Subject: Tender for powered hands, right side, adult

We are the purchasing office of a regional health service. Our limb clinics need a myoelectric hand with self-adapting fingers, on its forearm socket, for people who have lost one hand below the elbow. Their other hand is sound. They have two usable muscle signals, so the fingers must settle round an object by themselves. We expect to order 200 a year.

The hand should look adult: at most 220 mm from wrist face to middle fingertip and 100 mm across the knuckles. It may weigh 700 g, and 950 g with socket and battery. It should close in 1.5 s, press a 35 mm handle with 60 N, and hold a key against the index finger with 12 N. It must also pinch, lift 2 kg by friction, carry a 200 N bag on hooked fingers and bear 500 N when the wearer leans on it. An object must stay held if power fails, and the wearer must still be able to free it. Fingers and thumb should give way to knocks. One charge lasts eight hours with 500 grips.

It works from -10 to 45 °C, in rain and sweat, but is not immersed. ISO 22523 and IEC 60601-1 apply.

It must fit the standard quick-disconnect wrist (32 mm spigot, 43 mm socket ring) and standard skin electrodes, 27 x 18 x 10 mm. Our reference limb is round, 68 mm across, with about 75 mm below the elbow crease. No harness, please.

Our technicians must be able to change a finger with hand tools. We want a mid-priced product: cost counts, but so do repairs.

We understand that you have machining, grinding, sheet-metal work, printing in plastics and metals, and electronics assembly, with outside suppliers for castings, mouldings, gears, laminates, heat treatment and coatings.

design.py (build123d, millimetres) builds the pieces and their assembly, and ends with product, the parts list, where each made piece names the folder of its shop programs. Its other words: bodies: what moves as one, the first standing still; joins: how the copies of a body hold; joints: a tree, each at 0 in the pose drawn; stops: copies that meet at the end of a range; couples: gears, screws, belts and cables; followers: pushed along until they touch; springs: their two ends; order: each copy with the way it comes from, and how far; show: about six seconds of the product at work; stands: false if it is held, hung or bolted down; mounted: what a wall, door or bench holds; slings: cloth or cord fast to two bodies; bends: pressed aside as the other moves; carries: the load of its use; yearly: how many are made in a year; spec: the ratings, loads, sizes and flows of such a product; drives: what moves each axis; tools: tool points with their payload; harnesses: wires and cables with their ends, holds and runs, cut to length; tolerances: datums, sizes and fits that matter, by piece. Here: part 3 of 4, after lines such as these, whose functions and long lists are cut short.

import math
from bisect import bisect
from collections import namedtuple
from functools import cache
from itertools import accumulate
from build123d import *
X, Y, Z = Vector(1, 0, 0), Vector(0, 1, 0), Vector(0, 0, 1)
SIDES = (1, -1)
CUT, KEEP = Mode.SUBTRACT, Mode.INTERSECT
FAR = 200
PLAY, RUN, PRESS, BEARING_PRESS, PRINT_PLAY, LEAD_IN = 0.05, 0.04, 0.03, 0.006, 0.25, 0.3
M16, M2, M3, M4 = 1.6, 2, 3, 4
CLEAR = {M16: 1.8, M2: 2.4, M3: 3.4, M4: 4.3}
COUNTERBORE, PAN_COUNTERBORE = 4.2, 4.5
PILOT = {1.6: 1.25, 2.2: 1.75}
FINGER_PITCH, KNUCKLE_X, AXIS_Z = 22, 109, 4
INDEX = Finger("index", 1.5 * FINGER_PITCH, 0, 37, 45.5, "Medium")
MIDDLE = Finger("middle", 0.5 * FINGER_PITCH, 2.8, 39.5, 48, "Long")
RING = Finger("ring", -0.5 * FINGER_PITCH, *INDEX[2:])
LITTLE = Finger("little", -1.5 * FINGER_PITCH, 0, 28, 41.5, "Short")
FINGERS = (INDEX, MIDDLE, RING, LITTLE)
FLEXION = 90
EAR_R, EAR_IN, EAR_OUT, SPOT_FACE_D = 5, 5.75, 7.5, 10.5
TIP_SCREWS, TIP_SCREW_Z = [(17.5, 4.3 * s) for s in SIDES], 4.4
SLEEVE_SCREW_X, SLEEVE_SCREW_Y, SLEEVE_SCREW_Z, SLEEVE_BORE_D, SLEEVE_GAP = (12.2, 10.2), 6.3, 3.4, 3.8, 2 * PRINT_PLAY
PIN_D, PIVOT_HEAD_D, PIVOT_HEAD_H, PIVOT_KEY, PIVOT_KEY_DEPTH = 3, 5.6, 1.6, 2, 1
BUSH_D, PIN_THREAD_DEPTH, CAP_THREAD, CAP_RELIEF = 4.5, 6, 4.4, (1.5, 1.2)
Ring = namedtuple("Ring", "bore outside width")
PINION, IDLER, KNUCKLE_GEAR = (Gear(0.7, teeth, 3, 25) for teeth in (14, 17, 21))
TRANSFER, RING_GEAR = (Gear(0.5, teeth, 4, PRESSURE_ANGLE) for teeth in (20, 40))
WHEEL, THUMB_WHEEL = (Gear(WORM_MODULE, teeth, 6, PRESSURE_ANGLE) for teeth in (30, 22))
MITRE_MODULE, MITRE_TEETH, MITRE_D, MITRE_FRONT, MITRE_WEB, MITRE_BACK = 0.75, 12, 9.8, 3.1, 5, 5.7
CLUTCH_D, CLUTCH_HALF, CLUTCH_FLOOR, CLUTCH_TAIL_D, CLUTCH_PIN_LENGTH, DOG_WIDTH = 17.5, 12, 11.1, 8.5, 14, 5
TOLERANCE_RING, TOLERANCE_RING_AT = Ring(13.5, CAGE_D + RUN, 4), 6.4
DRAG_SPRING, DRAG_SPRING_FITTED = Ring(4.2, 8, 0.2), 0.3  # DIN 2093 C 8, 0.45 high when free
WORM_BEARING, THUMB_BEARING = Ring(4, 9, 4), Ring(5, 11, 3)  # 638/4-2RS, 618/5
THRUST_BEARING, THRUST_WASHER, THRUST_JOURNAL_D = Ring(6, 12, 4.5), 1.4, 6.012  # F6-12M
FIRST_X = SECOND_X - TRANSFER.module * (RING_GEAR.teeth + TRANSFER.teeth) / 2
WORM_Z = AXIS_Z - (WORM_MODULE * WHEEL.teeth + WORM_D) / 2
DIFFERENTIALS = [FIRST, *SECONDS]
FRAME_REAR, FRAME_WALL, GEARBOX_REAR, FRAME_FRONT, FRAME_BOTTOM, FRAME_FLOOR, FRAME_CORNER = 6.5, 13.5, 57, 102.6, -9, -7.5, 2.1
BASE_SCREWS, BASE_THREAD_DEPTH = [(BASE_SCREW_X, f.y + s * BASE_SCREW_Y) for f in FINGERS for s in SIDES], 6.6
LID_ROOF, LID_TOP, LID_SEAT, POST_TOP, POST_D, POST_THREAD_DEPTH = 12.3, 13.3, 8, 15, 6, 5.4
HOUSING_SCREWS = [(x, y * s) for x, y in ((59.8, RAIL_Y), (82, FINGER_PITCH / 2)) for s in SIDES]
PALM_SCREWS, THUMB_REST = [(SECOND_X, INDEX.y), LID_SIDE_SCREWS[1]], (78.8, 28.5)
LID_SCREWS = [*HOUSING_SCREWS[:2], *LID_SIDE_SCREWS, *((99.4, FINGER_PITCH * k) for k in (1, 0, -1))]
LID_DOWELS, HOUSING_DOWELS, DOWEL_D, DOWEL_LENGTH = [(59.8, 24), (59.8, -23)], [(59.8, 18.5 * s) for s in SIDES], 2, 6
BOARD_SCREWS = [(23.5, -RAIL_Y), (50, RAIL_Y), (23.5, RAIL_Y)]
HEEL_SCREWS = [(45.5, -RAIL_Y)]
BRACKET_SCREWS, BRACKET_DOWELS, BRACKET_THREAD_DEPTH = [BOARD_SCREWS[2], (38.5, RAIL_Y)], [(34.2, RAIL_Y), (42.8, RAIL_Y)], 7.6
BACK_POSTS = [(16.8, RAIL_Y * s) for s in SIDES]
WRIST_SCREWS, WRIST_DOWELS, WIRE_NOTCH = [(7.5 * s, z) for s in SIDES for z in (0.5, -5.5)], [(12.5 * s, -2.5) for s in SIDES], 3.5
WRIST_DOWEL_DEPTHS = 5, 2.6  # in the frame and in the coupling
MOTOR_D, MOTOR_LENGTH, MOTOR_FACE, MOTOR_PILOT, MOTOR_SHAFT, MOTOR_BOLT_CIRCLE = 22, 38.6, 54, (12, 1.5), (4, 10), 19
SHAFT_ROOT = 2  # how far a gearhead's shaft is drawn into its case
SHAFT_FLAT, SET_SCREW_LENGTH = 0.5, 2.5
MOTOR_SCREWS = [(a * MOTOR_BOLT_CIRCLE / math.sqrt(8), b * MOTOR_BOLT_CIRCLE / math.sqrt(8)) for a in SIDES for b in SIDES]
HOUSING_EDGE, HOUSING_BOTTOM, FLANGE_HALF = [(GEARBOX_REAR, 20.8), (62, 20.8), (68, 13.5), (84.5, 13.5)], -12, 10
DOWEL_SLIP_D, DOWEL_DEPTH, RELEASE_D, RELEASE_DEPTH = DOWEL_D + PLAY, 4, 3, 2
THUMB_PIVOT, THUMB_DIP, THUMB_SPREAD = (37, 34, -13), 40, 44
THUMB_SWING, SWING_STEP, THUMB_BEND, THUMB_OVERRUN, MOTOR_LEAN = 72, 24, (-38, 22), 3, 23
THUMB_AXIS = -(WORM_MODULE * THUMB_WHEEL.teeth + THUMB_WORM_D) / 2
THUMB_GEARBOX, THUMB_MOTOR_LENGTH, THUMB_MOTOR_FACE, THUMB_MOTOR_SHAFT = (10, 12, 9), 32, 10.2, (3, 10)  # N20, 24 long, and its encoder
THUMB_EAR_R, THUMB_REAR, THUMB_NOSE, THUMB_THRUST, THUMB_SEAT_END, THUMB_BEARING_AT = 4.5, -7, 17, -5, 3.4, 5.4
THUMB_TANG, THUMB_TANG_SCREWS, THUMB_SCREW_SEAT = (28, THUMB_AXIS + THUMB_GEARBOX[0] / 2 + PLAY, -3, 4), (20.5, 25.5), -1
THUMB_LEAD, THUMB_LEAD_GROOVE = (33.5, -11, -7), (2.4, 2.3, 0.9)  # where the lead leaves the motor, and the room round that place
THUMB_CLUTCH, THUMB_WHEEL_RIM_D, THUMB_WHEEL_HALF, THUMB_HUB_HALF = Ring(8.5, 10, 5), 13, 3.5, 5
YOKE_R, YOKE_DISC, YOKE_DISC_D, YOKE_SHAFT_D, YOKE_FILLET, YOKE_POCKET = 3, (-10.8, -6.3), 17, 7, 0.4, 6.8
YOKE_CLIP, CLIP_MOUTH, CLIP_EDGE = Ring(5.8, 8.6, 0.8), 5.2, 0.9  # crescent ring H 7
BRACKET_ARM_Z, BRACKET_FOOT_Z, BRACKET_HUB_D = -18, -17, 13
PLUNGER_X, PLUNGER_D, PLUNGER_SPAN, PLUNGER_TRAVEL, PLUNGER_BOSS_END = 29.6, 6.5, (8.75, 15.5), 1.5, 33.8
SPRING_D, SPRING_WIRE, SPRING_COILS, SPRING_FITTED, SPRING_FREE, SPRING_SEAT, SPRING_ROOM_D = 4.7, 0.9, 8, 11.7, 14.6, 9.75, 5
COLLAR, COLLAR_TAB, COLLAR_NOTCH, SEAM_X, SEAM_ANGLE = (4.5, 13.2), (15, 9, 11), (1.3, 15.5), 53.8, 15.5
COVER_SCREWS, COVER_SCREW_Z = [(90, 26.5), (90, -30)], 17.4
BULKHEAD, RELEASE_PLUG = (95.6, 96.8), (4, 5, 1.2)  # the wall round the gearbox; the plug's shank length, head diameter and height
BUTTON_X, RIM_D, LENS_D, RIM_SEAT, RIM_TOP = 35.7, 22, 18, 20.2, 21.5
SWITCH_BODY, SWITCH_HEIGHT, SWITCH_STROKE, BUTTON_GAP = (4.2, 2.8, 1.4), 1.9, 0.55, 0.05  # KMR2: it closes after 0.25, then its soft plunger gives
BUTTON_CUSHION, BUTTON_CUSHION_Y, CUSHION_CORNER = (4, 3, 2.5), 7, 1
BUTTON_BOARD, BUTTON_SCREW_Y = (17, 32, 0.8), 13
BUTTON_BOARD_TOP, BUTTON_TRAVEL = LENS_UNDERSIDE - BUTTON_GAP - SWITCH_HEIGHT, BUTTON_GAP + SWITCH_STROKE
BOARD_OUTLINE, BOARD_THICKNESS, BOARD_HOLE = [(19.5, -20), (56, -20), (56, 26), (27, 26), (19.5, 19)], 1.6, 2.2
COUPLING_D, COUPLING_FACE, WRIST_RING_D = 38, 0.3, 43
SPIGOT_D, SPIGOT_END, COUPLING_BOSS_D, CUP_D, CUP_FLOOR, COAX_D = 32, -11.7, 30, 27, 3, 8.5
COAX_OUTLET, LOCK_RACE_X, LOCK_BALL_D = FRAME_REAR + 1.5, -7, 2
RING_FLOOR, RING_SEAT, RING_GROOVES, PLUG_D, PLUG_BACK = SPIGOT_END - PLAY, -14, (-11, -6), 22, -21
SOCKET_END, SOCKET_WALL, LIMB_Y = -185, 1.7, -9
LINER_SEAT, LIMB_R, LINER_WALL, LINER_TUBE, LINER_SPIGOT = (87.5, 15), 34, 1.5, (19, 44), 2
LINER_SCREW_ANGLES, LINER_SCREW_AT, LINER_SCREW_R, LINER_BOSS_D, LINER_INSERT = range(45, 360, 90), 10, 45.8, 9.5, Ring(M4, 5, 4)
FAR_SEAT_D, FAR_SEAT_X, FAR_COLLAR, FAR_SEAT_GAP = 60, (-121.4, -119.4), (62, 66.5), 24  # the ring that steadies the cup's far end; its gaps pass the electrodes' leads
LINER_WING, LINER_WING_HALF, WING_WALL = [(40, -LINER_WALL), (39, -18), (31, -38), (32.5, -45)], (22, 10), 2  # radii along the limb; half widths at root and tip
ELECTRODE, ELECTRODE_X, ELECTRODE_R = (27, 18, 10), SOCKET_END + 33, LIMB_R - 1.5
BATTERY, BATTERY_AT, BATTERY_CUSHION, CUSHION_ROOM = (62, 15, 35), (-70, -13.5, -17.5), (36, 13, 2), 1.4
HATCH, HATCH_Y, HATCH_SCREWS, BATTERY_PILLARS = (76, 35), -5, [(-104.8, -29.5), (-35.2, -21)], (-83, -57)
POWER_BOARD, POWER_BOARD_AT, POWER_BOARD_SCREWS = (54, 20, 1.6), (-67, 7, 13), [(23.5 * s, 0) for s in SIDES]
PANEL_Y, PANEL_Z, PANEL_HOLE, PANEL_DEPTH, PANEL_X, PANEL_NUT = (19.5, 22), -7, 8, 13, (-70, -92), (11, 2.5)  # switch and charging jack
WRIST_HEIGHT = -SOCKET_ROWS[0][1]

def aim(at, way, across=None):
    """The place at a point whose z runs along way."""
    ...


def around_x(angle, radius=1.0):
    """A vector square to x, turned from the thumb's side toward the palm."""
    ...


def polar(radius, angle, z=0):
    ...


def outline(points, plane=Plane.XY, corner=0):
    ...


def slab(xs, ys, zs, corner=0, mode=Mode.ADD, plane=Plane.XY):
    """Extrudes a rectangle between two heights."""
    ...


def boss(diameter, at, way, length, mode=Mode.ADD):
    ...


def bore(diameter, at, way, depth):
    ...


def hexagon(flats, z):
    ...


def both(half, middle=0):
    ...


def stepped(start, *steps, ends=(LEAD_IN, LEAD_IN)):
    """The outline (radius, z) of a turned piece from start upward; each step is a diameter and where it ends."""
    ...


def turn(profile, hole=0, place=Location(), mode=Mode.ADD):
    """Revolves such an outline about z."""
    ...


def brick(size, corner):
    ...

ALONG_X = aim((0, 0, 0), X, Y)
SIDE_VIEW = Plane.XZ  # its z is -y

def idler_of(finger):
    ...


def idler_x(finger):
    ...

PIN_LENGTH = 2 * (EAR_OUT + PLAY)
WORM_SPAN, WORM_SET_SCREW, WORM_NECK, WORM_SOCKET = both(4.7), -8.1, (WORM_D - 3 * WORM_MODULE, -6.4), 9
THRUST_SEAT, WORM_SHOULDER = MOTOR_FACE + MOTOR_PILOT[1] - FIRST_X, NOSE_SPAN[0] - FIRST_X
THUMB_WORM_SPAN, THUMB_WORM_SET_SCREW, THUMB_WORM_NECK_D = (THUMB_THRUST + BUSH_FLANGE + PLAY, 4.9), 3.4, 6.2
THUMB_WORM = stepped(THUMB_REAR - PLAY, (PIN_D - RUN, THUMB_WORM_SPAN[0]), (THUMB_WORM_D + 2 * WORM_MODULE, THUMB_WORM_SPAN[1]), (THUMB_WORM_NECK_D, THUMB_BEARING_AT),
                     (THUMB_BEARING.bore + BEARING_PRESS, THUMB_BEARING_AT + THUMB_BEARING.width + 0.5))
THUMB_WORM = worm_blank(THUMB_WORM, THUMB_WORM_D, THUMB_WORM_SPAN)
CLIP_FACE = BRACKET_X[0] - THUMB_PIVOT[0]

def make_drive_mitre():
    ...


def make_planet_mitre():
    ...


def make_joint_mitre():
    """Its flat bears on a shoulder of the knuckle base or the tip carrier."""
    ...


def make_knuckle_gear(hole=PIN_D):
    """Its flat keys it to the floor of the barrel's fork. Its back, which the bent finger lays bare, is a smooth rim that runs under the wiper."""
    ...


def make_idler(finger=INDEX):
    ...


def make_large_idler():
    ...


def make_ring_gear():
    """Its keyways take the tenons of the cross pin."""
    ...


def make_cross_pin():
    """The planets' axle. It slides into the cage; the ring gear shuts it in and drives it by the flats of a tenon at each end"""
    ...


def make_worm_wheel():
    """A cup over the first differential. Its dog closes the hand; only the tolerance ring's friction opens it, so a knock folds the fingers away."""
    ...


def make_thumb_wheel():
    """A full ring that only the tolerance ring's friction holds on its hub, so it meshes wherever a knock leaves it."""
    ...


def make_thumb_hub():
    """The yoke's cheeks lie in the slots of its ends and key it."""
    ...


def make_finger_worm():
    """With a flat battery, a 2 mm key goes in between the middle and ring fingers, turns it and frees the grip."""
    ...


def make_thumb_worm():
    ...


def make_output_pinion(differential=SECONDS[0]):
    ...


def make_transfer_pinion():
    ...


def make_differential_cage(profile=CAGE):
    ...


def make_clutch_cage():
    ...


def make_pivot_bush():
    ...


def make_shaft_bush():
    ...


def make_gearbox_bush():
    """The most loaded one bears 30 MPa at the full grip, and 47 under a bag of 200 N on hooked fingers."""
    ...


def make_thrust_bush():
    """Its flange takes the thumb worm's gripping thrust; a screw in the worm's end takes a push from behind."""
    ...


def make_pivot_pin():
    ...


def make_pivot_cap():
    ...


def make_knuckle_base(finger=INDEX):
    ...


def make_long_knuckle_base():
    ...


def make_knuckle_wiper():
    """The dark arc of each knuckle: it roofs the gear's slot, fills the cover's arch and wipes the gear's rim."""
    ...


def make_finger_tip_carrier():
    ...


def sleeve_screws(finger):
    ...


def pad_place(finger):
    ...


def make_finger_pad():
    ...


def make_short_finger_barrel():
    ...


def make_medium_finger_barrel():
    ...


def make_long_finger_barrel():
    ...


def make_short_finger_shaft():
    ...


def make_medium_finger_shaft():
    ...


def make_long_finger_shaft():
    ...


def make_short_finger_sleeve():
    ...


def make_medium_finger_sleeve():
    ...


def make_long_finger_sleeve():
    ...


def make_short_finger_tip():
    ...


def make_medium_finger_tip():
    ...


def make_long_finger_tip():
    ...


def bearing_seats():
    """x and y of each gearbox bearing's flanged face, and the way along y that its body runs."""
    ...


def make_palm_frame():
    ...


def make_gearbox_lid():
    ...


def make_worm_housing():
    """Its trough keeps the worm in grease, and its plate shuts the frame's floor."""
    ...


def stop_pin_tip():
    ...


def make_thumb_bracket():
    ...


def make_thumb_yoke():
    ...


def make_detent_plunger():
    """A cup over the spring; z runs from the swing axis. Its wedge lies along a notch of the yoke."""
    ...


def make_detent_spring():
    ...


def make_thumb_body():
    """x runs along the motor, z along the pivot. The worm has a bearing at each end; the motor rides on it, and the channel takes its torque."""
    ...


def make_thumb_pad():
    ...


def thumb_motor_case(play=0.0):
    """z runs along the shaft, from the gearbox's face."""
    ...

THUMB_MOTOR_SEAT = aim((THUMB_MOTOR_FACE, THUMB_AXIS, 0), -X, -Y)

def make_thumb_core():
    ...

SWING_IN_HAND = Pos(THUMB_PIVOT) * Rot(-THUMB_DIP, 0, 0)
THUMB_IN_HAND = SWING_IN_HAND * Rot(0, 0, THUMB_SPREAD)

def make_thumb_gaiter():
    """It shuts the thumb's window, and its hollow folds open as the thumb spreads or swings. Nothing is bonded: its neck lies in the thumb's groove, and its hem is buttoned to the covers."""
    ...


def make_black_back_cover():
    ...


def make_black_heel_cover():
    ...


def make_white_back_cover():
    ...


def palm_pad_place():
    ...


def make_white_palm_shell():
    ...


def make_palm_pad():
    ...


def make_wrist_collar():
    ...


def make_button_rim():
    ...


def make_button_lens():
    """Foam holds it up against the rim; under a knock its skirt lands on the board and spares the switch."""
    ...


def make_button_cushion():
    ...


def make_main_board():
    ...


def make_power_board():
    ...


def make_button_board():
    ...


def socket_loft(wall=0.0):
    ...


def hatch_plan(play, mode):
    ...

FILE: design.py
def liner_screw_places(radius=LINER_SCREW_R):
    return [aim(Vector(SOCKET_END + LINER_SCREW_AT, LIMB_Y, 0) + around_x(angle, radius), around_x(angle)) for angle in LINER_SCREW_ANGLES]


def make_forearm_socket():
    (x, y, z), (length, width, height) = BATTERY_AT, BATTERY
    board_posts = [Vector(POWER_BOARD_AT) + Vector(at) for at in POWER_BOARD_SCREWS]
    with BuildPart() as fittings:
        slab((RING_SEAT - 2, -0.5), both(FAR), both(FAR))
        slab((SOCKET_END + 0.5, SOCKET_END + LINER_SPIGOT + 1), both(FAR), both(FAR))
        for place in liner_screw_places():
            turn(stepped(-4, (LINER_BOSS_D, 0), ends=(0, 0)), 0, place)
        for s in SIDES:
            slab(FAR_SEAT_X, both(FAR), (s * FAR_SEAT_GAP / 2, s * FAR))
        slab(both(length / 2 + 1.8, x), both(width / 2 + 1.8, y), (z + height - 5, FAR), 1)
        slab(both(length / 2 - 2, x), both(width / 2 + 0.4, y), (z, FAR), 0, CUT)
        slab(both(length / 2 - 8, x), both(width, y), (z, FAR), 0, CUT)
        for spot in (*board_posts, *((at, y, z + height) for at in BATTERY_PILLARS)):
            boss(5, spot, Z, FAR)
        for at in PANEL_X:
            boss(17, (at, PANEL_Y[0], PANEL_Z), Y, 15)
        add(socket_loft(SOCKET_WALL / 2), mode=KEEP)
    with BuildPart() as ledges:
        for (at, level), way in zip(HATCH_SCREWS, (-1, 1)):
            slab((at - way * 3, at + way * 6), both(4, HATCH_Y), (level, level + 5))
            slab((at + way * 3.4, at + way * 6), both(4, HATCH_Y), (-FAR, level))
        add(socket_loft(SOCKET_WALL / 2), mode=KEEP)
    with BuildPart() as socket:
        add(socket_loft())
        with BuildPart(mode=CUT):
            add(socket_loft(SOCKET_WALL))
            slab((SOCKET_END + 1, -1), both(FAR), both(FAR), mode=KEEP)
        hatch_plan(PRINT_PLAY, CUT)
        add(fittings.part)
        add(ledges.part)
        bore(WRIST_RING_D + 2 * PRINT_PLAY, (RING_SEAT, 0, 0), X, FAR)
        bore(COUPLING_D, (PLUG_BACK, 0, 0), X, FAR)
        bore(LINER_SEAT[0], (SOCKET_END, LIMB_Y, 0), X, LINER_SEAT[1])
        bore(FAR_SEAT_D, (SOCKET_END, LIMB_Y, 0), X, FAR_COLLAR[1])
        slab(both(length / 2 + 0.4, x), both(width / 2 + 0.4, y), (z, z + height + CUSHION_ROOM), mode=CUT)
        for at in PANEL_X:
            bore(PANEL_HOLE + 0.3, (at, PANEL_Y[0], PANEL_Z), Y, 15)
            bore(13, (at, PANEL_Y[1], PANEL_Z), Y, 15)
        for at, level in HATCH_SCREWS:
            bore(PILOT[2.2], (at, HATCH_Y, level), Z, 5)
        for spot in board_posts:
            bore(PILOT[2.2], spot, Z, 5.5)
        for place in liner_screw_places():
            turn(stepped(-3, (CLEAR[M4], 0), (2 * M4, 3), ends=(0, 0)), 0, place, CUT)
    return socket.part


def make_battery_hatch():
    (x, y, z), (length, width, _) = BATTERY_AT, BATTERY
    with BuildPart() as pillars:
        for at in BATTERY_PILLARS:  # they keep the battery in its cradle
            boss(5, (at, y, z - CUSHION_ROOM), -Z, FAR)
        for at, level in HATCH_SCREWS:
            boss(6.2, (at, HATCH_Y, level), -Z, FAR)
        add(socket_loft(SOCKET_WALL / 2), mode=KEEP)
    with BuildPart() as hatch:
        add(socket_loft())
        hatch_plan(0, KEEP)
        add(socket_loft(SOCKET_WALL), mode=CUT)
        add(pillars.part)
        slab(both(length / 2 + 0.4, x), both(width / 2 + 0.4, y), (z - 0.4, 0), 1.9, CUT)
        for at, level in HATCH_SCREWS:
            bore(CLEAR[M2], (at, HATCH_Y, level), -Z, FAR)
            bore(PAN_COUNTERBORE, (at, HATCH_Y, level - 2), -Z, FAR)
    return hatch.part


def make_battery_cushion():
    return brick(BATTERY_CUSHION, CUSHION_CORNER)


def make_inner_socket():
    """The cup for the limb; z runs from its mouth toward the wrist. Its two wings spring over the elbow's condyles and hang the arm on them.
    Its spigot and its far collar, 64 apart, take the arm's bending. The four screws take pull and twist."""
    (near, far), seat, outer = LINER_TUBE, LINER_SEAT[0] / 2 - PRINT_PLAY, LIMB_R + LINER_WALL
    (root, tip), (mouth, _), end = LINER_WING_HALF, LINER_WING[0], LINER_WING[-1][1]
    screws = [aim(polar(seat, -math.radians(angle), LINER_SCREW_AT), polar(1, -math.radians(angle))) for angle in LINER_SCREW_ANGLES]
    with BuildPart() as bosses:
        for place in screws:
            turn(stepped(-LINER_BOSS_D, (LINER_BOSS_D, 1), ends=(0, 0)), 0, place)
        revolve(outline([(mouth + 0.5, 0), (seat, 0), (seat, near), (LIMB_R + 0.5, near)], Plane.XZ), Axis.Z, mode=KEEP)
    with BuildPart() as cup:
        revolve(outline([*LINER_WING, *((r + WING_WALL, z) for r, z in LINER_WING[::-1])], Plane.XZ), Axis.Z)
        extrude(outline([(-root - 3, 10), (-tip, end), (tip, end), (root + 3, 10)], Plane.XZ, 8), FAR, both=True, mode=KEEP)
        with BuildSketch(Plane.XZ):
            with BuildLine():
                Polyline((LIMB_R, far), (LIMB_R, near), (mouth, 0), (mouth, -LINER_WALL), (seat + 3, -LINER_WALL), (seat + 3, 0), (seat, 0), (seat, LINER_SPIGOT), (mouth + 0.9, LINER_SPIGOT), (outer, near), (outer, far))
                RadiusArc((outer, far), (0, far + outer), -outer)
                Line((0, far + outer), (0, far + LIMB_R))
                RadiusArc((0, far + LIMB_R), (LIMB_R, far), LIMB_R)
            make_face()
        revolve(axis=Axis.Z)
        for s in SIDES:
            slab(both(ELECTRODE[1] / 2 + 1.7), both(ELECTRODE[0] / 2 + 1.7, ELECTRODE_X - SOCKET_END), (s * ELECTRODE_R, s * (outer + 1)), 4, plane=Plane.YZ)
            slab(both(ELECTRODE[1] / 2 + 0.15), both(ELECTRODE[0] / 2 + 0.15, ELECTRODE_X - SOCKET_END), (0, s * FAR), 3.1, CUT, Plane.YZ)
        revolve(outline([*stepped(FAR_COLLAR[0], (FAR_SEAT_D - 2 * PRINT_PLAY, FAR_COLLAR[1]), ends=(0, 0.8)), (FAR_SEAT_D / 2 - 3.5, FAR_COLLAR[1])], Plane.XZ), Axis.Z)
        add(bosses.part)
        for place in screws:  # blind, so that no screw can reach the limb
            turn(stepped(-LINER_INSERT.width - 1, (M4, -LINER_INSERT.width), (LINER_INSERT.outside, 1), ends=(0.8, 0)), 0, place, CUT)
    return cup.part


# ---- Bought parts
def round_part(profile, hole=0, key=None):
    """A turned shape; key is the size and depth of a hexagon socket in its top."""
    with BuildPart() as part:
        turn(profile, hole)
        if key:
            extrude(hexagon(key[0], profile[-1][1]), -key[1], mode=CUT)
    return part.part


@cache
def cap_screw(size, length):
    head, key = {M16: (3, 1.5), M2: (3.8, 1.5), M3: (5.5, 2.5)}[size]
    return round_part(stepped(-length, (size, 0), (head, size), ends=(0.12 * size, 0.08 * size)), key=(key, 0.55 * size))


@cache
def sunk_screw(size, length):
    return round_part([(0.4 * size, -length), (size / 2, 0.1 * size - length), (size / 2, -0.62 * size), (1.12 * size, 0)], key=(0.66 * size, 0.44 * size))


@cache
def button_screw(size, length):
    return round_part([*stepped(-length, (size, 0), (1.9 * size, 0.08 * size), ends=(0.12 * size, 0)), (0.86 * size, 0.22 * size), (0.39 * size, 0.55 * size)], key=(0.625 * size, 0.33 * size))


@cache
def tapping_screw(size, length):
    return round_part([(0.1 * size, -length), (size / 2, 0.8 * size - length), (size / 2, 0), (0.95 * size, 0), (0.95 * size, 0.48 * size), (0.65 * size, 0.83 * size)], key=(0.8 * size, 0.45 * size))


@cache
def set_screw(size, length):
    return round_part(stepped(-length, (size, 0), ends=(0.12 * size, 0)), key=(0.45 * size, 0.58 * size))


@cache
def dowel(size, length):
    return round_part(stepped(0, (size, length), ends=(0.1 * size, 0.1 * size)))


def make_wrist_coupling():
    """The hand's half of the quick-disconnect wrist. Its row of balls draws in while the hand is pushed home; their cam, the ratchet and the seal lie inside."""
    with BuildPart() as coupling:
        turn(stepped(SPIGOT_END, (SPIGOT_D - PLAY, COUPLING_FACE), (COUPLING_D, COLLAR[0]), (COUPLING_BOSS_D, FRAME_REAR)), COAX_D, ALONG_X)
        bore(CUP_D, (CUP_FLOOR, 0, 0), -X, FAR)
        with Locations(ALONG_X * Pos(0, 0, LOCK_RACE_X)):
            Torus(SPIGOT_D / 2 - 0.2, LOCK_BALL_D / 2)
        for y, z in WRIST_SCREWS:
            bore(CLEAR[M3], (CUP_FLOOR, y, z), X, FRAME_REAR)
        for y, z in WRIST_DOWELS:
            bore(DOWEL_SLIP_D, (FRAME_REAR, y, z), -X, WRIST_DOWEL_DEPTHS[1])
    return coupling.part

def make_wrist_ring():
    """The socket's half: a lamination ring with its coupling insert. Epoxy keys into its grooves."""
    grooves = [step for x in RING_GROOVES for step in ((WRIST_RING_D, x), (WRIST_RING_D - 2, x + 2))]
    with BuildPart() as ring:
        turn(stepped(RING_SEAT, *grooves, (WRIST_RING_D, COUPLING_FACE - 0.15)), COAX_D, ALONG_X)
        bore(SPIGOT_D, (RING_FLOOR, 0, 0), X, FAR)
        with Locations(ALONG_X * Pos(0, 0, LOCK_RACE_X)):
            Torus(SPIGOT_D / 2 - 0.2, (LOCK_BALL_D + RUN) / 2, mode=CUT)
    return ring.part


def plain_ring(size, start=0):
    return round_part(stepped(start, (size.outside, start + size.width), ends=(0, 0)), size.bore)


def race_d(size):
    return size.bore + 0.4 * (size.outside - size.bore)


def bearing_inner_ring(size):
    with BuildPart() as ring:
        add(plain_ring(size._replace(outside=race_d(size))))
        with Locations((0, 0, size.width / 2)):
            Torus(race_d(size) / 2, 0.5)  # the row of balls
    return ring.part


def bearing_outer_ring(size):
    with BuildPart() as ring:
        turn(stepped(0, (size.outside, size.width), ends=(0, 0.1)), race_d(size) + 0.06)
        bore(size.outside - 1.1, (0, 0, size.width), -Z, 0.2)
        with Locations((0, 0, size.width / 2)):
            Torus(race_d(size) / 2, 0.53, mode=CUT)
    return ring.part


def make_thrust_seat_washer():
    return plain_ring(Ring(THRUST_BEARING.bore + 0.2, THRUST_BEARING.outside, THRUST_WASHER))


def make_thrust_shaft_washer():
    """With its cage of balls."""
    return plain_ring(Ring(THRUST_BEARING.bore, THRUST_BEARING.outside - 0.2, THRUST_BEARING.width - THRUST_WASHER), THRUST_WASHER)


def make_drag_spring():
    inside, outside, thickness = DRAG_SPRING.bore / 2, DRAG_SPRING.outside / 2, DRAG_SPRING.width
    with BuildPart() as spring:
        revolve(outline([(inside, 0), (inside, -thickness), (outside, -DRAG_SPRING_FITTED), (outside, thickness - DRAG_SPRING_FITTED)], Plane.XZ), Axis.Z)
    return spring.part


def tolerance_ring(size, start):
    with BuildPart() as ring:
        add(plain_ring(size, start))
        slab((0, FAR), both(0.5), both(FAR), mode=CUT)
    return ring.part


def make_yoke_clip():
    groove, outside, thickness = YOKE_CLIP
    with BuildPart() as clip:
        turn(stepped(0, (outside, thickness), ends=(0, 0)), groove)
        slab((0, outside), both(CLIP_MOUTH / 2), (0, thickness), mode=CUT)
    return clip.part


def make_finger_gearmotor():
    with BuildPart() as motor:
        turn(stepped(-MOTOR_LENGTH, (MOTOR_D, -12.4), (MOTOR_D - 1, -12), (MOTOR_D, 0), (MOTOR_PILOT[0] - 0.02, MOTOR_PILOT[1]), ends=(0.8, LEAD_IN)))
        slab((0, -MOTOR_D / 2 - 0.4), (-1.5, -5.5), (-13, -23))  # the leads' outlet
        bore(MOTOR_SHAFT[0] + PLAY, (0, 0, -SHAFT_ROOT), Z, FAR)
        for x, y in MOTOR_SCREWS:
            bore(M2, (x, y, 0), -Z, 4)
    return motor.part


def motor_shaft(diameter, length, flat):
    with BuildPart() as shaft:
        turn(stepped(0.1 - SHAFT_ROOT, (diameter - 0.01, length), ends=(0, 0.2)))
        slab((diameter / 2 - SHAFT_FLAT, FAR), both(FAR), (length - flat, FAR), mode=CUT)
    return shaft.part


def make_thumb_gearmotor():
    outlet = THUMB_MOTOR_FACE - THUMB_LEAD[0]
    with BuildPart() as motor:
        add(thumb_motor_case())
        boss(4, (0, 0, 0), Z, 0.7)
        slab(both(2, THUMB_AXIS - THUMB_LEAD[1]), (0, THUMB_LEAD[2] - 0.6), (outlet - 2, outlet))  # the encoder's board, with the leads
        bore(THUMB_MOTOR_SHAFT[0] + PLAY, (0, 0, -SHAFT_ROOT), Z, FAR)
    return motor.part


def make_coaxial_plug():
    return round_part(stepped(PLUG_BACK, (PLUG_D, RING_SEAT), (COAX_D - PLAY, -8.2), (5, 3)))


def make_coaxial_bush():
    with BuildPart() as bush:
        turn(stepped(-8, (COAX_D - PLAY, FRAME_REAR - 0.2), (6.5, COAX_OUTLET)))
        bore(5 + PLAY, (0, 0, 3.2), -Z, FAR)
    return bush.part


def make_button_switch():
    length, width, height = SWITCH_BODY
    with BuildPart() as switch:
        slab(both(length / 2), both(width / 2), (0, height))
        bore(1.65, (0, 0, height / 2 - SWITCH_STROKE), Z, height)
    return switch.part


def make_panel_nut():
    with BuildPart() as nut:
        extrude(hexagon(PANEL_NUT[0], 0), PANEL_NUT[1])
        Hole(PANEL_HOLE / 2)
    return nut.part


HAND = Pos(0, 0, WRIST_HEIGHT) * Rot(90, 0, 0)
KNUCKLE = {f: HAND * Pos(KNUCKLE_X + f.lead, f.y, AXIS_Z) for f in FINGERS}
JOINT = {f: KNUCKLE[f] * Pos(f.length, 0, 0) for f in FINGERS}
SWING = HAND * SWING_IN_HAND
DETENT = HAND * aim((PLUNGER_X, *THUMB_PIVOT[1:]), -Y, X)
THUMB = HAND * THUMB_IN_HAND
THUMB_BODY = THUMB * Rot(0, 0, MOTOR_LEAN)
THUMB_SCREW_AXIS = THUMB_BODY * aim((0, THUMB_AXIS, 0), X, -Y)
THUMB_MOTOR = THUMB_BODY * THUMB_MOTOR_SEAT
WORM_AXIS = HAND * aim((FIRST_X, 0, WORM_Z), X, -Z)
CAGES = [HAND * aim((x, y, AXIS_Z), Y, Z) for x, y, *_ in DIFFERENTIALS]
PIVOTS = [*(place[f] * aim((0, 0, 0), Y, X) for f in FINGERS for place in (KNUCKLE, JOINT)), THUMB_BODY]
SHAFT_CLOCK = Vector(0, math.cos(math.pi / MITRE_TEETH), math.sin(math.pi / MITRE_TEETH))  # half a tooth
SHAFTS = {f: [place[f] * aim((0, 0, 0), X * s, SHAFT_CLOCK) for place, s in zip((KNUCKLE, JOINT), SIDES)] for f in FINGERS}
IDLERS = {f: KNUCKLE[f] * aim((idler_x(f), 0, 0), Y, X) for f in FINGERS}
BEARINGS = [HAND * aim((x, y, AXIS_Z), Y * way) for x, y, way in bearing_seats()]
FLIPS = (Location(), Rot(180, 0, 0))
THUMB_WORM_END = THUMB_SCREW_AXIS * Pos(0, 0, THUMB_WORM[0][1]) * FLIPS[1]
BUTTON = HAND * Pos(BUTTON_X, 0, 0)
POWER = HAND * Pos(POWER_BOARD_AT) * FLIPS[1]
PANEL = [HAND * aim((x, PANEL_Y[1], PANEL_Z), Y, X) for x in PANEL_X]


def copies(piece, places):
    return [place * piece for place in places]


def upright(spots, z, way=Z):
    return [HAND * aim((x, y, z), way) for x, y in spots]


if __name__ == "__main__":
    assembly = Compound(children=[
        HAND * make_forearm_socket(),  # Forearm socket-1
        HAND * aim((SOCKET_END, LIMB_Y, 0), X, Y) * make_inner_socket(),  # Inner socket-1
        *copies(plain_ring(LINER_INSERT, -LINER_INSERT.width), [HAND * place for place in liner_screw_places(LINER_SEAT[0] / 2 - PRINT_PLAY)]),  # Socket insert
        *copies(button_screw(M4, 6), [HAND * place for place in liner_screw_places()]),  # Socket screw
        HAND * make_battery_hatch(),  # Battery hatch-1
        *copies(tapping_screw(2.2, 6.5), [HAND * aim((x, HATCH_Y, z - 2), -Z) for x, z in HATCH_SCREWS]),  # Hatch screw
        POWER * make_power_board(),  # Power board-1
        *copies(tapping_screw(2.2, 6.5), [POWER * Pos(x, y, POWER_BOARD[2]) for x, y in POWER_BOARD_SCREWS]),  # Power board screw
        HAND * Pos(BATTERY_AT) * brick(BATTERY, 1.5),  # Battery-1
        *copies(make_battery_cushion(), [HAND * Pos(BATTERY_AT) * Pos(0, 0, z) for z in (BATTERY[2], -BATTERY_CUSHION[2])]),  # Battery cushion
        *copies(brick(ELECTRODE, 3), [HAND * aim((ELECTRODE_X, LIMB_Y + s * ELECTRODE_R, 0), Y * s, X) for s in SIDES]),  # Electrode
        PANEL[0] * round_part(stepped(-PANEL_DEPTH, (6.5, -8), (PANEL_HOLE, 0), (11, 1.5), (6, 3.5))),  # Power switch-1
        PANEL[1] * round_part(stepped(-PANEL_DEPTH, (6.5, -8), (PANEL_HOLE, 0), (10, 2)), key=(5, 8)),  # Charging jack-1
        *copies(make_panel_nut(), [place * Pos(0, 0, PANEL_Y[0] - PANEL_Y[1]) * FLIPS[1] for place in PANEL]),  # Panel nut
        HAND * make_wrist_ring(),  # Wrist ring-1
        HAND * ALONG_X * make_coaxial_plug(),  # Coaxial plug-1
        HAND * ALONG_X * make_coaxial_bush(),  # Coaxial bush-1
        HAND * make_wrist_coupling(),  # Wrist coupling-1
        *copies(cap_screw(M3, 10), [HAND * aim((CUP_FLOOR, y, z), -X) for y, z in WRIST_SCREWS]),  # Coupling screw, thread lock
        *copies(dowel(DOWEL_D, DOWEL_LENGTH), [HAND * aim((FRAME_REAR - 2, y, z), X) for y, z in WRIST_DOWELS]),  # Dowel
        *copies(dowel(DOWEL_D, DOWEL_LENGTH), upright(LID_DOWELS, AXIS_Z - 3.5) + upright(HOUSING_DOWELS + BRACKET_DOWELS, FRAME_BOTTOM - 2.5)),  # Dowel
        HAND * make_palm_frame(),  # Palm frame-1
        HAND * make_gearbox_lid(),  # Gearbox lid-1
        *copies(cap_screw(M2, 8), upright(LID_SCREWS, LID_SEAT)),  # Lid screw, thread lock
        CAGES[0] * make_clutch_cage(),  # Clutch cage-1
        CAGES[0] * aim(-X * CLUTCH_PIN_LENGTH / 2, X) * dowel(PIN_D, CLUTCH_PIN_LENGTH),  # Short cross pin-1
        CAGES[0] * tolerance_ring(TOLERANCE_RING, TOLERANCE_RING_AT),  # Tolerance ring-1
        *copies(make_differential_cage(), CAGES[1:]),  # Differential cage
        *copies(make_cross_pin(), [cage * aim((0, 0, 0), X, Z) for cage in CAGES[1:]]),  # Cross pin
        CAGES[0] * make_worm_wheel(),  # Worm wheel-1
        *copies(make_ring_gear(), CAGES[1:]),  # Ring gear
        *copies(make_drive_mitre(), [cage * flip for cage in CAGES for flip in FLIPS]),  # Side bevel gear
        *copies(make_planet_mitre(), [cage * aim((0, 0, 0), X * s, SHAFT_CLOCK) for cage in CAGES for s in SIDES]),  # Planet bevel gear
        *copies(make_transfer_pinion(), [CAGES[0] * flip for flip in FLIPS]),  # Transfer pinion
        *copies(make_output_pinion(), [cage * flip for cage in CAGES[1:] for flip in FLIPS]),  # Output pinion
        *copies(make_drag_spring(), [cage * flip * Pos(0, 0, d.inner) for cage, d in zip(CAGES, DIFFERENTIALS) for flip in FLIPS]),  # Disc spring
        *copies(make_gearbox_bush(), BEARINGS),  # Gearbox bush
        HAND * make_worm_housing(),  # Worm housing-1
        *copies(cap_screw(M2, 8), upright(HOUSING_SCREWS, HOUSING_BOTTOM, -Z)),  # Housing screw, thread lock
        HAND * aim((MOTOR_FACE, 0, WORM_Z), X, Y) * make_finger_gearmotor(),  # Grip gearmotor-1
        WORM_AXIS * Pos(0, 0, MOTOR_FACE - FIRST_X) * motor_shaft(*MOTOR_SHAFT, 7),  # Grip gearmotor shaft-1
        *copies(cap_screw(M2, 6), [HAND * aim((GEARBOX_REAR, y, WORM_Z + z), X) for y, z in MOTOR_SCREWS]),  # Motor screw, thread lock
        WORM_AXIS * make_finger_worm(),  # Grip worm-1
        WORM_AXIS * Pos(0, 0, THRUST_SEAT) * make_thrust_seat_washer(),  # Thrust bearing seat washer-1
        WORM_AXIS * Pos(0, 0, THRUST_SEAT) * make_thrust_shaft_washer(),  # Thrust bearing shaft washer-1
        WORM_AXIS * Pos(0, 0, WORM_SHOULDER) * bearing_inner_ring(WORM_BEARING),  # Worm bearing inner ring-1
        WORM_AXIS * Pos(0, 0, WORM_SHOULDER) * bearing_outer_ring(WORM_BEARING),  # Worm bearing outer ring-1
        WORM_AXIS * aim((MOTOR_SHAFT[0] / 2 - SHAFT_FLAT + SET_SCREW_LENGTH, 0, WORM_SET_SCREW), X) * set_screw(M2, SET_SCREW_LENGTH),  # Set screw, thread lock-1
        THUMB_SCREW_AXIS * aim((THUMB_MOTOR_SHAFT[0] / 2 - SHAFT_FLAT + SET_SCREW_LENGTH, 0, THUMB_WORM_SET_SCREW), X) * set_screw(M2, SET_SCREW_LENGTH),  # Set screw, thread lock-2
        *copies(make_knuckle_base(), [KNUCKLE[f] for f in (INDEX, RING, LITTLE)]),  # Knuckle base
        KNUCKLE[MIDDLE] * make_long_knuckle_base(),  # Long knuckle base-1
        *copies(make_knuckle_wiper(), KNUCKLE.values()),  # Knuckle wiper
        *copies(sunk_screw(M2, 8), upright(BASE_SCREWS, FRAME_BOTTOM, -Z)),  # Base screw, thread lock
        *copies(make_idler(), [IDLERS[f] for f in (INDEX, RING, LITTLE)]),  # Idler gear
        IDLERS[MIDDLE] * make_large_idler(),  # Large idler gear-1
        *copies(plain_ring(Ring(PIN_D + RUN, BUSH_D + PRESS, IDLER.width), -IDLER.width / 2), IDLERS.values()),  # Idler bush
        *copies(dowel(PIN_D, 10), [IDLERS[f] * Pos(0, 0, -5) for f in FINGERS]),  # Idler pin
        *copies(make_knuckle_gear(), [KNUCKLE[f] * SIDE_VIEW.location for f in FINGERS]),  # Knuckle gear
        *copies(make_medium_finger_barrel(), [KNUCKLE[INDEX], KNUCKLE[RING]]),  # Medium finger barrel
        KNUCKLE[MIDDLE] * make_long_finger_barrel(),  # Long finger barrel-1
        KNUCKLE[LITTLE] * make_short_finger_barrel(),  # Short finger barrel-1
        *copies(make_medium_finger_shaft(), [SHAFTS[INDEX][0], SHAFTS[RING][0]]),  # Medium finger shaft
        SHAFTS[MIDDLE][0] * make_long_finger_shaft(),  # Long finger shaft-1
        SHAFTS[LITTLE][0] * make_short_finger_shaft(),  # Short finger shaft-1
        *copies(make_shaft_bush(), [end * Pos(0, 0, EAR_IN) for f in FINGERS for end in SHAFTS[f]]),  # Shaft bush
        *copies(make_drive_mitre(), [end for f in FINGERS for end in SHAFTS[f]]),  # Shaft bevel gear
        *copies(make_joint_mitre(), [place[f] * aim((0, 0, 0), Y, X * way) for f in FINGERS for place, way in ((KNUCKLE, -1), (JOINT, 1))]),  # Joint bevel gear
        *copies(make_pivot_bush(), [pivot * flip * Pos(0, 0, EAR_IN) for pivot in PIVOTS for flip in FLIPS]),  # Pivot bush
        THUMB_SCREW_AXIS * Pos(0, 0, THUMB_THRUST) * FLIPS[1] * make_thrust_bush(),  # Thrust bush-1
        *copies(make_pivot_pin(), [pivot * Pos(0, 0, PIN_LENGTH / 2) for pivot in PIVOTS]),  # Pivot pin
        *copies(make_pivot_cap(), [pivot * FLIPS[1] * Pos(0, 0, PIN_LENGTH / 2) for pivot in PIVOTS] + [THUMB_WORM_END]),  # Pivot screw, thread lock
        *copies(make_medium_finger_sleeve(), [KNUCKLE[f] * flip for f in (INDEX, RING) for flip in FLIPS]),  # Medium finger sleeve
        *copies(make_long_finger_sleeve(), [KNUCKLE[MIDDLE] * flip for flip in FLIPS]),  # Long finger sleeve
        *copies(make_short_finger_sleeve(), [KNUCKLE[LITTLE] * flip for flip in FLIPS]),  # Short finger sleeve
        *copies(tapping_screw(1.6, 7), [KNUCKLE[f] * flip * Pos(x, -SLEEVE_SCREW_Y, SLEEVE_SCREW_Z) for f in FINGERS for flip in FLIPS for x in sleeve_screws(f)]),  # Sleeve screw
        *copies(make_finger_tip_carrier(), JOINT.values()),  # Finger tip carrier
        *copies(make_medium_finger_tip(), [JOINT[INDEX], JOINT[RING]]),  # Medium finger tip
        JOINT[MIDDLE] * make_long_finger_tip(),  # Long finger tip-1
        JOINT[LITTLE] * make_short_finger_tip(),  # Short finger tip-1
        *copies(make_finger_pad(), [JOINT[f] * pad_place(f) for f in FINGERS]),  # Finger pad
        *copies(cap_screw(M16, 6), [JOINT[f] * Pos(x, y, TIP_SCREW_Z) for f in FINGERS for x, y in TIP_SCREWS]),  # Tip screw, thread lock
        HAND * make_thumb_bracket(),  # Thumb bracket-1
        *copies(cap_screw(M3, 14), upright(BRACKET_SCREWS, BRACKET_FOOT_Z, -Z)),  # Bracket screw, thread lock
        SWING * make_thumb_yoke(),  # Thumb yoke-1
        SWING * aim((CLIP_FACE, 0, 0), -X, -Y) * make_yoke_clip(),  # Yoke clip-1
        DETENT * make_detent_plunger(),  # Detent plunger-1
        HAND * aim(stop_pin_tip(), -X) * dowel(DOWEL_D, DOWEL_LENGTH),  # Stop pin-1
        DETENT * Pos(0, 0, SPRING_SEAT) * make_detent_spring(),  # Detent spring-1
        SWING * make_thumb_hub(),  # Thumb wheel hub-1
        SWING * tolerance_ring(THUMB_CLUTCH, -THUMB_CLUTCH.width / 2),  # Thumb tolerance ring-1
        SWING * make_thumb_wheel(),  # Thumb worm wheel-1
        THUMB_BODY * make_thumb_body(),  # Thumb body-1
        THUMB_SCREW_AXIS * make_thumb_worm(),  # Thumb worm-1
        THUMB_SCREW_AXIS * Pos(0, 0, THUMB_BEARING_AT) * bearing_inner_ring(THUMB_BEARING),  # Thumb bearing inner ring-1
        THUMB_SCREW_AXIS * Pos(0, 0, THUMB_BEARING_AT) * bearing_outer_ring(THUMB_BEARING),  # Thumb bearing outer ring-1
        THUMB_MOTOR * make_thumb_gearmotor(),  # Thumb gearmotor-1
        THUMB_MOTOR * motor_shaft(*THUMB_MOTOR_SHAFT, 8),  # Thumb gearmotor shaft-1
        THUMB * make_thumb_core(),  # Thumb core-1
        *copies(sunk_screw(M2, 5), [THUMB_BODY * aim((x, THUMB_SCREW_SEAT, 0), Y) for x in THUMB_TANG_SCREWS]),  # Core screw, thread lock
        THUMB * make_thumb_pad(),  # Thumb pad-1
        HAND * make_thumb_gaiter(),  # Thumb gaiter-1
        HAND * Pos(0, 0, AXIS_Z) * make_main_board(),  # Main board-1
        *copies(cap_screw(M2, 6), upright(BOARD_SCREWS, AXIS_Z + BOARD_THICKNESS)),  # Board screw
        HAND * make_wrist_collar(),  # Wrist collar-1
        HAND * make_black_back_cover(),  # Black back cover-1
        *copies(tapping_screw(2.2, 19), upright(BACK_POSTS, FRAME_BOTTOM - 2, -Z)),  # Post screw
        HAND * make_black_heel_cover(),  # Black heel cover-1
        HAND * make_white_back_cover(),  # White back cover-1
        *copies(sunk_screw(M3, 6), upright(COVER_SCREWS, COVER_SCREW_Z)),  # Cover screw
        HAND * make_white_palm_shell(),  # White palm shell-1
        *copies(cap_screw(M2, 8), upright(HEEL_SCREWS + PALM_SCREWS, FRAME_BOTTOM - 2, -Z)),  # Palm screw
        HAND * aim((FRAME_FRONT, 0, WORM_Z), X) * round_part(stepped(-RELEASE_PLUG[0], (RELEASE_D + 0.3, 0), RELEASE_PLUG[1:])),  # Release plug-1
        HAND * palm_pad_place() * make_palm_pad(),  # Palm pad-1
        BUTTON * make_button_rim(),  # Button rim-1
        BUTTON * make_button_lens(),  # Button lens-1
        BUTTON * Pos(0, 0, BUTTON_BOARD_TOP - BUTTON_BOARD[2]) * make_button_board(),  # Button board-1
        BUTTON * Pos(0, 0, BUTTON_BOARD_TOP) * make_button_switch(),  # Button switch-1
        BUTTON * Pos(0, 0, BUTTON_BOARD_TOP) * round_part(stepped(SWITCH_BODY[2] / 2, (1.6, SWITCH_HEIGHT), ends=(0, 0))),  # Button switch plunger-1
        *copies(make_button_cushion(), [BUTTON * Pos(0, s * BUTTON_CUSHION_Y, BUTTON_BOARD_TOP) for s in SIDES]),  # Button cushion
        *copies(tapping_screw(1.6, 4), [BUTTON * aim((0, s * BUTTON_SCREW_Y, BUTTON_BOARD_TOP - BUTTON_BOARD[2]), -Z) for s in SIDES]),  # Button board screw
    ])


# ---- The product
def point(place, *at):
    return list((place * Pos(*(at or (0, 0, 0)))).position)


def heading(way, place=HAND):
    return list((place * Pos(way)).position - place.position)


def some(name, *numbers):
    return [f"{name}-{n}" for n in numbers]


def pair(name, k):
    return some(name, 2 * k - 1, 2 * k)


def put(names, way=None, travel=20, place=HAND):
    names = [names] if isinstance(names, str) else names
    return {"put": names} if way is None else {"put": names, "from": heading(way, place), "travel": travel}


def opposed(names, way, travel=20, place=HAND):
    """Two copies that come from opposite sides."""
    return [put(name, way * s, travel, place) for name, s in zip(names, SIDES)]


def group(name, steps, way, travel, place=HAND):
    return [{"group": name, "steps": steps}, put("@" + name, way, travel, place)]


def bearing(name):
    return [f"{name} bearing {ring} ring-1" for ring in ("inner", "outer")]


def hinge(name, on, moves, place, axis, **more):
    return {"name": name, "type": "hinge", "on": on, "moves": moves, "at": point(place), "axis": heading(axis, place), **more}


def couple(follows, drive, ratio, *between):
    return {"follows": follows, "drive": drive, "ratio": ratio, "between": between}


def swing_to(angle):
    return {"move": {"thumb swing": angle}, "seconds": 0.5}


def made(folder, material, finish, **more):
    return {"folder": folder, "material": material, "finish": finish, **more}


def m2_thread(start, end, male=False, at=(0, 0)):
    return {"male": male, "d": M2, "pitch": 0.4, "from": [*at, start], "to": [*at, end]}


def bought(name, material, finish, grams, **more):
    return {"bought": name, "material": material, "finish": finish, "grams": grams, **more}


ALLOY, WORM_STEEL, BRONZE, EPDM = "aluminium 7075-T6", "case-hardening steel 16MnCr5", "phosphor bronze", "rubber EPDM"
SILICONE = "silicone"  # the gaiter's is 20 Shore A, as in cosmetic gloves
STAINLESS = "stainless steel 420"
WHITE, BLACK, RUBBER, GREY = "#ebebe4 paint", "#242424 paint", "black rubber", "#9b9b98 aluminium"
PIVOT_SCREW, SET_SCREW = "Pivot screw, thread lock", "Set screw, thread lock"
GRIP_MOTOR = "brushless DC motor 22 mm 12 W, outer rotor in a closed can, 19 mNm, 7080 rpm at 7.4 V, with Hall sensors and planetary gearhead 5.3:1"
THUMB_MOTOR_NAME = "DC motor N20, 6 V 1.1 W, carbon brushes, suppressed, with magnetic encoder and steel gearbox 210:1, 150 rpm"
COAXIAL, TACTILE = "coaxial wrist slip ring, 4 ways, 3 A, with leads on plug and bush", "tactile switch KMR2, 2 N, 50 mA"
WRIST = "standard quick-disconnect prosthetic wrist, matched set: ball lock, sealed, with a ratchet brake of 2 N m; a full turn frees the hand"
THRUST, HARD_PIN = "thrust ball bearing F6-12M, 6 x 12 x 4.5", "hardened dowel pin ISO 8734, 2 x 6"
GRIP_RATIO = KNUCKLE_GEAR.teeth / PINION.teeth * RING_GEAR.teeth / TRANSFER.teeth  # turns of the first differential for one of the knuckles
FIST = FLEXION * GRIP_RATIO

bodies = {"socket": ["Forearm socket-1"],
          "palm": ["Palm frame-1", "Gearbox lid-1", "Worm housing-1", "Grip gearmotor-1", "Wrist coupling-1", "Coaxial bush-1", "Thumb bracket-1", "Main board-1",
                   "Wrist collar-1", "Black back cover-1", "Black heel cover-1", "White back cover-1", "White palm shell-1", "Palm pad-1", "Button rim-1", "Button board-1",
                   "Button switch-1", *pair("Button cushion", 1), "Stop pin-1", "Detent spring-1", "Thumb gaiter-1", "Release plug-1", "Worm bearing outer ring-1", "Thrust bearing seat washer-1",
                   *(f"{name}-{n + 1}" for name, count in (("Coupling screw, thread lock", 4), ("Dowel", 8), ("Lid screw, thread lock", 7), ("Gearbox bush", 12), ("Housing screw, thread lock", 4),
                                                           ("Motor screw, thread lock", 4), ("Base screw, thread lock", 8), ("Bracket screw, thread lock", 2), ("Board screw", 3), ("Post screw", 2),
                                                           ("Cover screw", 2), ("Palm screw", 3), ("Button board screw", 2)) for n in range(count))],
          "grip worm": ["Grip worm-1", "Grip gearmotor shaft-1", f"{SET_SCREW}-1", "Worm bearing inner ring-1", "Thrust bearing shaft washer-1"],
          "thumb yoke": ["Thumb yoke-1", "Thumb wheel hub-1", "Thumb tolerance ring-1", "Thumb worm wheel-1", "Yoke clip-1"],
          "detent": ["Detent plunger-1"],
          "thumb": ["Thumb body-1", "Thumb gearmotor-1", "Thumb core-1", "Thumb pad-1", "Thumb bearing outer ring-1", "Pivot pin-9", f"{PIVOT_SCREW}-9",
                    *pair("Pivot bush", 9), "Thrust bush-1", *pair("Core screw, thread lock", 1)],
          "thumb worm": ["Thumb worm-1", "Thumb gearmotor shaft-1", "Thumb bearing inner ring-1", f"{SET_SCREW}-2", f"{PIVOT_SCREW}-10"],
          "button": ["Button lens-1"],
          "switch": ["Button switch plunger-1"]}
# The thumb's swing clicks into four places. The plunger presses its notch with 44 N and holds 0.9 N m; a push of about 20 N on the thumb's tip swings it on, and so does a knock.
# The thumb's wheel slips on its hub at 3 N m, 36 N at the tip, with 280 MPa in a tooth. The thumb then folds onto the palm shell, or back until its lug lands on the yoke;
# the controller finds its zero again on that stop. The wheel is counted with the yoke
joints = [hinge("wrist", "socket", "palm", HAND, X, holds_by=["Wrist ring-1", "Wrist coupling-1"]),
          hinge("grip worm", "palm", "grip worm", WORM_AXIS, Z),
          hinge("thumb swing", "palm", "thumb yoke", SWING * Pos(YOKE_DISC[0], 0, 0), -X, range=[0, THUMB_SWING], holds_by=["Detent plunger-1", "Thumb yoke-1"]),
          {"name": "detent", "type": "slide", "on": "palm", "moves": "detent", "at": point(DETENT, 0, 0, SPRING_SEAT), "axis": heading(-Y), "range": [0, PLUNGER_TRAVEL]},
          hinge("thumb bend", "thumb yoke", "thumb", SWING, -Z, range=THUMB_BEND),
          hinge("thumb worm", "thumb", "thumb worm", THUMB_SCREW_AXIS, Z),
          *({"name": name, "type": "slide", "on": "palm", "moves": name, "at": point(BUTTON, 0, 0, z), "axis": heading(-Z), "range": [0, stroke]}
            for name, z, stroke in (("button", RIM_SEAT, BUTTON_TRAVEL), ("switch", BUTTON_BOARD_TOP + SWITCH_BODY[2], SWITCH_STROKE)))]
stops = [{"joint": "thumb swing", "at": at, "between": ["Stop pin-1", "Thumb yoke-1"]} for at in (0, THUMB_SWING)]
couples = [couple("grip worm", "grip", -WHEEL.teeth, "Grip worm-1", "Worm wheel-1"), couple("thumb worm", "thumb bend", -THUMB_WHEEL.teeth, "Thumb worm-1", "Thumb worm wheel-1")]
# Glue is retaining compound between metals, epoxy at the wrist ring, the sheet's own adhesive on foam, and elsewhere an elastic adhesive that peels off for service.
# Bought pins are m6 in H7 holes; they are drawn at their nominal size
joins = [["Wrist ring-1", "Forearm socket-1", "glue"], ["Coaxial plug-1", "Wrist ring-1", "glue"], ["Coaxial bush-1", "Wrist coupling-1", "glue"],
         *([name, "Inner socket-1", "glue"] for name in pair("Electrode", 1)), *([name, "Palm frame-1", "press"] for name in some("Dowel", *range(1, 9))),
         *([name, "Grip worm-1", "press"] for name in ("Worm bearing inner ring-1", "Thrust bearing shaft washer-1")),
         ["Thumb bearing inner ring-1", "Thumb worm-1", "press"], ["Thumb bearing outer ring-1", "Thumb body-1", "glue"],
         *([name, "Thumb body-1", "press"] for name in [*pair("Pivot bush", 9), "Thrust bush-1"]), ["Stop pin-1", "Thumb bracket-1", "press"],
         ["Thumb tolerance ring-1", "Thumb wheel hub-1", "clamp"], ["Thumb worm wheel-1", "Thumb tolerance ring-1", "press"], ["Release plug-1", "White palm shell-1", "press"],
         ["Thumb pad-1", "Thumb core-1", "glue"], *(["Thumb gaiter-1", name, "snap"] for name in ("Black back cover-1", "Black heel cover-1", "White palm shell-1", "Thumb core-1")),
         *([name, "Inner socket-1", "press"] for name in some("Socket insert", 1, 2, 3, 4)),
         ["Palm pad-1", "White palm shell-1", "glue"], *([name, "Battery-1", "glue"] for name in pair("Battery cushion", 1)),
         ["Button rim-1", "Black back cover-1", "glue"], ["Button switch-1", "Button board-1", "solder"],
         *([name, "Button board-1", "glue"] for name in pair("Button cushion", 1))]
gear_train, finger_steps = [], []

# Differentials. A cage turns by the mean of its two outputs, so free fingers go on closing when one meets the object.
# A disc spring draws each side gear against its cage with 36 N. That drag, 0.09 N m at a knuckle, is six times what a finger's weight asks, so the fingers keep step and stay put.
# Each set of four bevel gears is meshed in a nest and pushed from it into the cage. The compound goes into the side gears' hexagons beforehand, away from the running bores.
for k, (name, place) in enumerate(zip(("grip", "thumb-side differential", "far-side differential"), CAGES), 1):
    cage, pin, wheel = ("Clutch cage-1", "Short cross pin-1", "Worm wheel-1") if k == 1 else (f"{part}-{k - 1}" for part in ("Differential cage", "Cross pin", "Ring gear"))
    pinions = pair("Transfer pinion", 1) if k == 1 else pair("Output pinion", k - 1)
    sides, planets = pair("Side bevel gear", k), pair("Planet bevel gear", k)
    bodies[f"differential {k}"] = [cage, pin, wheel, *["Tolerance ring-1"] * (k == 1)]
    joints.append(hinge(name, "palm", f"differential {k}", place, -Z, range=[0, FIST]) if k == 1 else hinge(name, "palm", f"differential {k}", place, Z))
    for n, (side, planet, pinion) in enumerate(zip(sides, planets, pinions), 2 * k - 1):
        bodies |= {f"output {n}": [side, pinion, f"Disc spring-{n}"], f"planet {n}": [planet]}
        joints += [hinge(f"output {n}", "palm", f"output {n}", place, -Z if k == 1 else Z), hinge(f"planet {n}", f"differential {k}", f"planet {n}", place, X)]
        couples += [couple(f"output {n}", name, 1, side, planet), couple(f"planet {n}", f"output {n}", 0, planet, side)]
    joins += [[pin, cage, "press"], ["Tolerance ring-1", cage, "clamp"], [wheel, "Tolerance ring-1", "press"]] if k == 1 else [[wheel, cage, "press"]]
    steps = [put(cage), *group(f"bevel set {k}", [put(sides[0]), *opposed(planets, Z, 10), put(sides[1], -Y, 10)], X, 20),
             put(pin, -Z), *[put("Tolerance ring-1", Y)] * (k == 1), put(wheel, Y, 25)]
    for pinion, side, spring, s, n in zip(pinions, sides, pair("Disc spring", k), SIDES, (4 * k - 3, 4 * k - 1)):
        joins.append([pinion, side, "glue"])
        steps += group(f"{pinion} with bushes", [put(pinion), put(f"Gearbox bush-{n}", -Y * s), put(f"Gearbox bush-{n + 1}", Y * s), put(spring, -Y * s)], Y * s, 15)
    gear_train += steps if k == 1 else group(name, steps, X, 30)
    if k > 1:
        couples.append(couple(name, f"output {k - 1}", TRANSFER.teeth / RING_GEAR.teeth, wheel, f"Transfer pinion-{k - 1}"))

# Fingers. The bevel gear on the knuckle base turns the shaft as the barrel folds, and the shaft folds the tip.
# The barrel meets its base at both ends of the knuckle's range, and the tip carrier meets the barrel within the gears' backlash, so no stop loads the teeth.
for k, f in enumerate(FINGERS, 1):
    n = 1 + (f is RING)
    barrel, shaft, tip = (f"{f.size} finger {part}-{n}" for part in ("barrel", "shaft", "tip"))
    base, idler = ("Long knuckle base-1", "Large idler gear-1") if f is MIDDLE else (f"Knuckle base-{max(k - 1, 1)}", f"Idler gear-{max(k - 1, 1)}")
    carrier, sleeves, tip_screws = f"Finger tip carrier-{k}", pair(f"{f.size} finger sleeve", n), pair("Tip screw, thread lock", k)
    fixed, turning, bushes = pair("Joint bevel gear", k), pair("Shaft bevel gear", k), pair("Shaft bush", k)
    ears, screws = (some(name, *range(4 * k - 3, 4 * k + 1)) for name in ("Pivot bush", "Sleeve screw"))
    wheel, first, spindle, second = (f"{f.name} {part}" for part in ("idler", "finger", "shaft", "fingertip"))
    bodies["palm"] += [base, f"Idler pin-{k}", f"Knuckle wiper-{k}", fixed[0]]
    bodies |= {wheel: [idler, f"Idler bush-{k}"], spindle: [shaft, *turning], second: [carrier, fixed[1], tip, f"Finger pad-{k}", *tip_screws],
               first: [barrel, f"Knuckle gear-{k}", *bushes, *ears, *sleeves, *screws, *pair("Pivot pin", k), *pair(PIVOT_SCREW, k)]}
    joints += [hinge(wheel, "palm", wheel, IDLERS[f], Z), hinge(f"{f.name} knuckle", "palm", first, KNUCKLE[f], Y, range=[0, FLEXION]),
               hinge(spindle, first, spindle, KNUCKLE[f] * Pos(f.length / 2, 0, 0), X), hinge(f"{f.name} middle joint", first, second, JOINT[f], Y, range=[0, FLEXION])]
    stops += [{"joint": f"{f.name} knuckle", "at": at, "between": [barrel, base]} for at in (0, FLEXION)]
    couples += [couple(wheel, f"output {k + 2}", -PINION.teeth / idler_of(f).teeth, idler, f"Output pinion-{k}"),
                couple(f"{f.name} knuckle", wheel, -idler_of(f).teeth / KNUCKLE_GEAR.teeth, f"Knuckle gear-{k}", idler),
                couple(spindle, f"{f.name} knuckle", 1, turning[0], fixed[0]), couple(f"{f.name} middle joint", spindle, 1, fixed[1], turning[1])]
    joins += [[f"Idler pin-{k}", base, "press"], [f"Idler bush-{k}", idler, "press"], [f"Finger pad-{k}", tip, "glue"], *([name, barrel, "press"] for name in bushes + ears),
              [f"Knuckle wiper-{k}", base, "glue"], *([name, shaft, "glue"] for name in turning), *([name, barrel, "clamp"] for name in sleeves)]
    finger_steps += group(first, [
        put(barrel), *opposed(ears[:2], Y), *opposed(ears[2:], Y), *opposed(bushes, -X), put(shaft, X, 50), *opposed(turning, -X), put(f"Knuckle gear-{k}", -X),
        *group(f"{f.name} base", [put(base), *group(wheel, [put(idler), put(f"Idler bush-{k}", Y)], Z, 20), put(f"Idler pin-{k}", Y), put(fixed[0], Y)], -X, 20),
        *group(f"{f.name} carrier", [put(carrier), put(fixed[1], Y)], X, 20), put(pair("Pivot pin", k), Y), put(pair(PIVOT_SCREW, k), -Y),
        *opposed(sleeves, Z), put(screws[:2], Z), put(screws[2:], -Z), put(tip, X), put(tip_screws, Z), put(f"Finger pad-{k}", -Z), put(f"Knuckle wiper-{k}", Z)], X, 30)
    finger_steps.append(put(pair("Base screw, thread lock", k), -Z))

thumb_steps = [
    put("Thumb body-1"), *opposed(pair("Pivot bush", 9), Z, 10, THUMB_BODY), put("Thrust bush-1", X, 40, THUMB_BODY),
    *group("thumb drive", [put("Thumb worm-1"), put(bearing("Thumb"), X, 10, THUMB_BODY), put(["Thumb gearmotor-1", "Thumb gearmotor shaft-1"], X, 15, THUMB_BODY),
                           put(f"{SET_SCREW}-2", -Y, 10, THUMB_BODY)], X, 45, THUMB_BODY),
    put(f"{PIVOT_SCREW}-10", -X, 10, THUMB_BODY),
    *group("yoke", [put("Thumb yoke-1"), *group("thumb clutch", [put("Thumb wheel hub-1"), put("Thumb tolerance ring-1", -Z, 15, SWING), put("Thumb worm wheel-1", -Z, 15, SWING)], X, 20)],
           Y, 25, THUMB_BODY),
    *opposed(["Pivot pin-9", f"{PIVOT_SCREW}-9"], Z, 20, THUMB_BODY), put("Thumb core-1", X, 35, THUMB_BODY), put(pair("Core screw, thread lock", 1), Y, 15, THUMB_BODY),
    put("Thumb pad-1", X, 50, THUMB), *group("bracket", [put("Thumb bracket-1"), put("Stop pin-1", X), put("Detent spring-1", Y, 30), put("Detent plunger-1", Y, 30)], -X, 30),
    put("Yoke clip-1", Y, 20, SWING)]
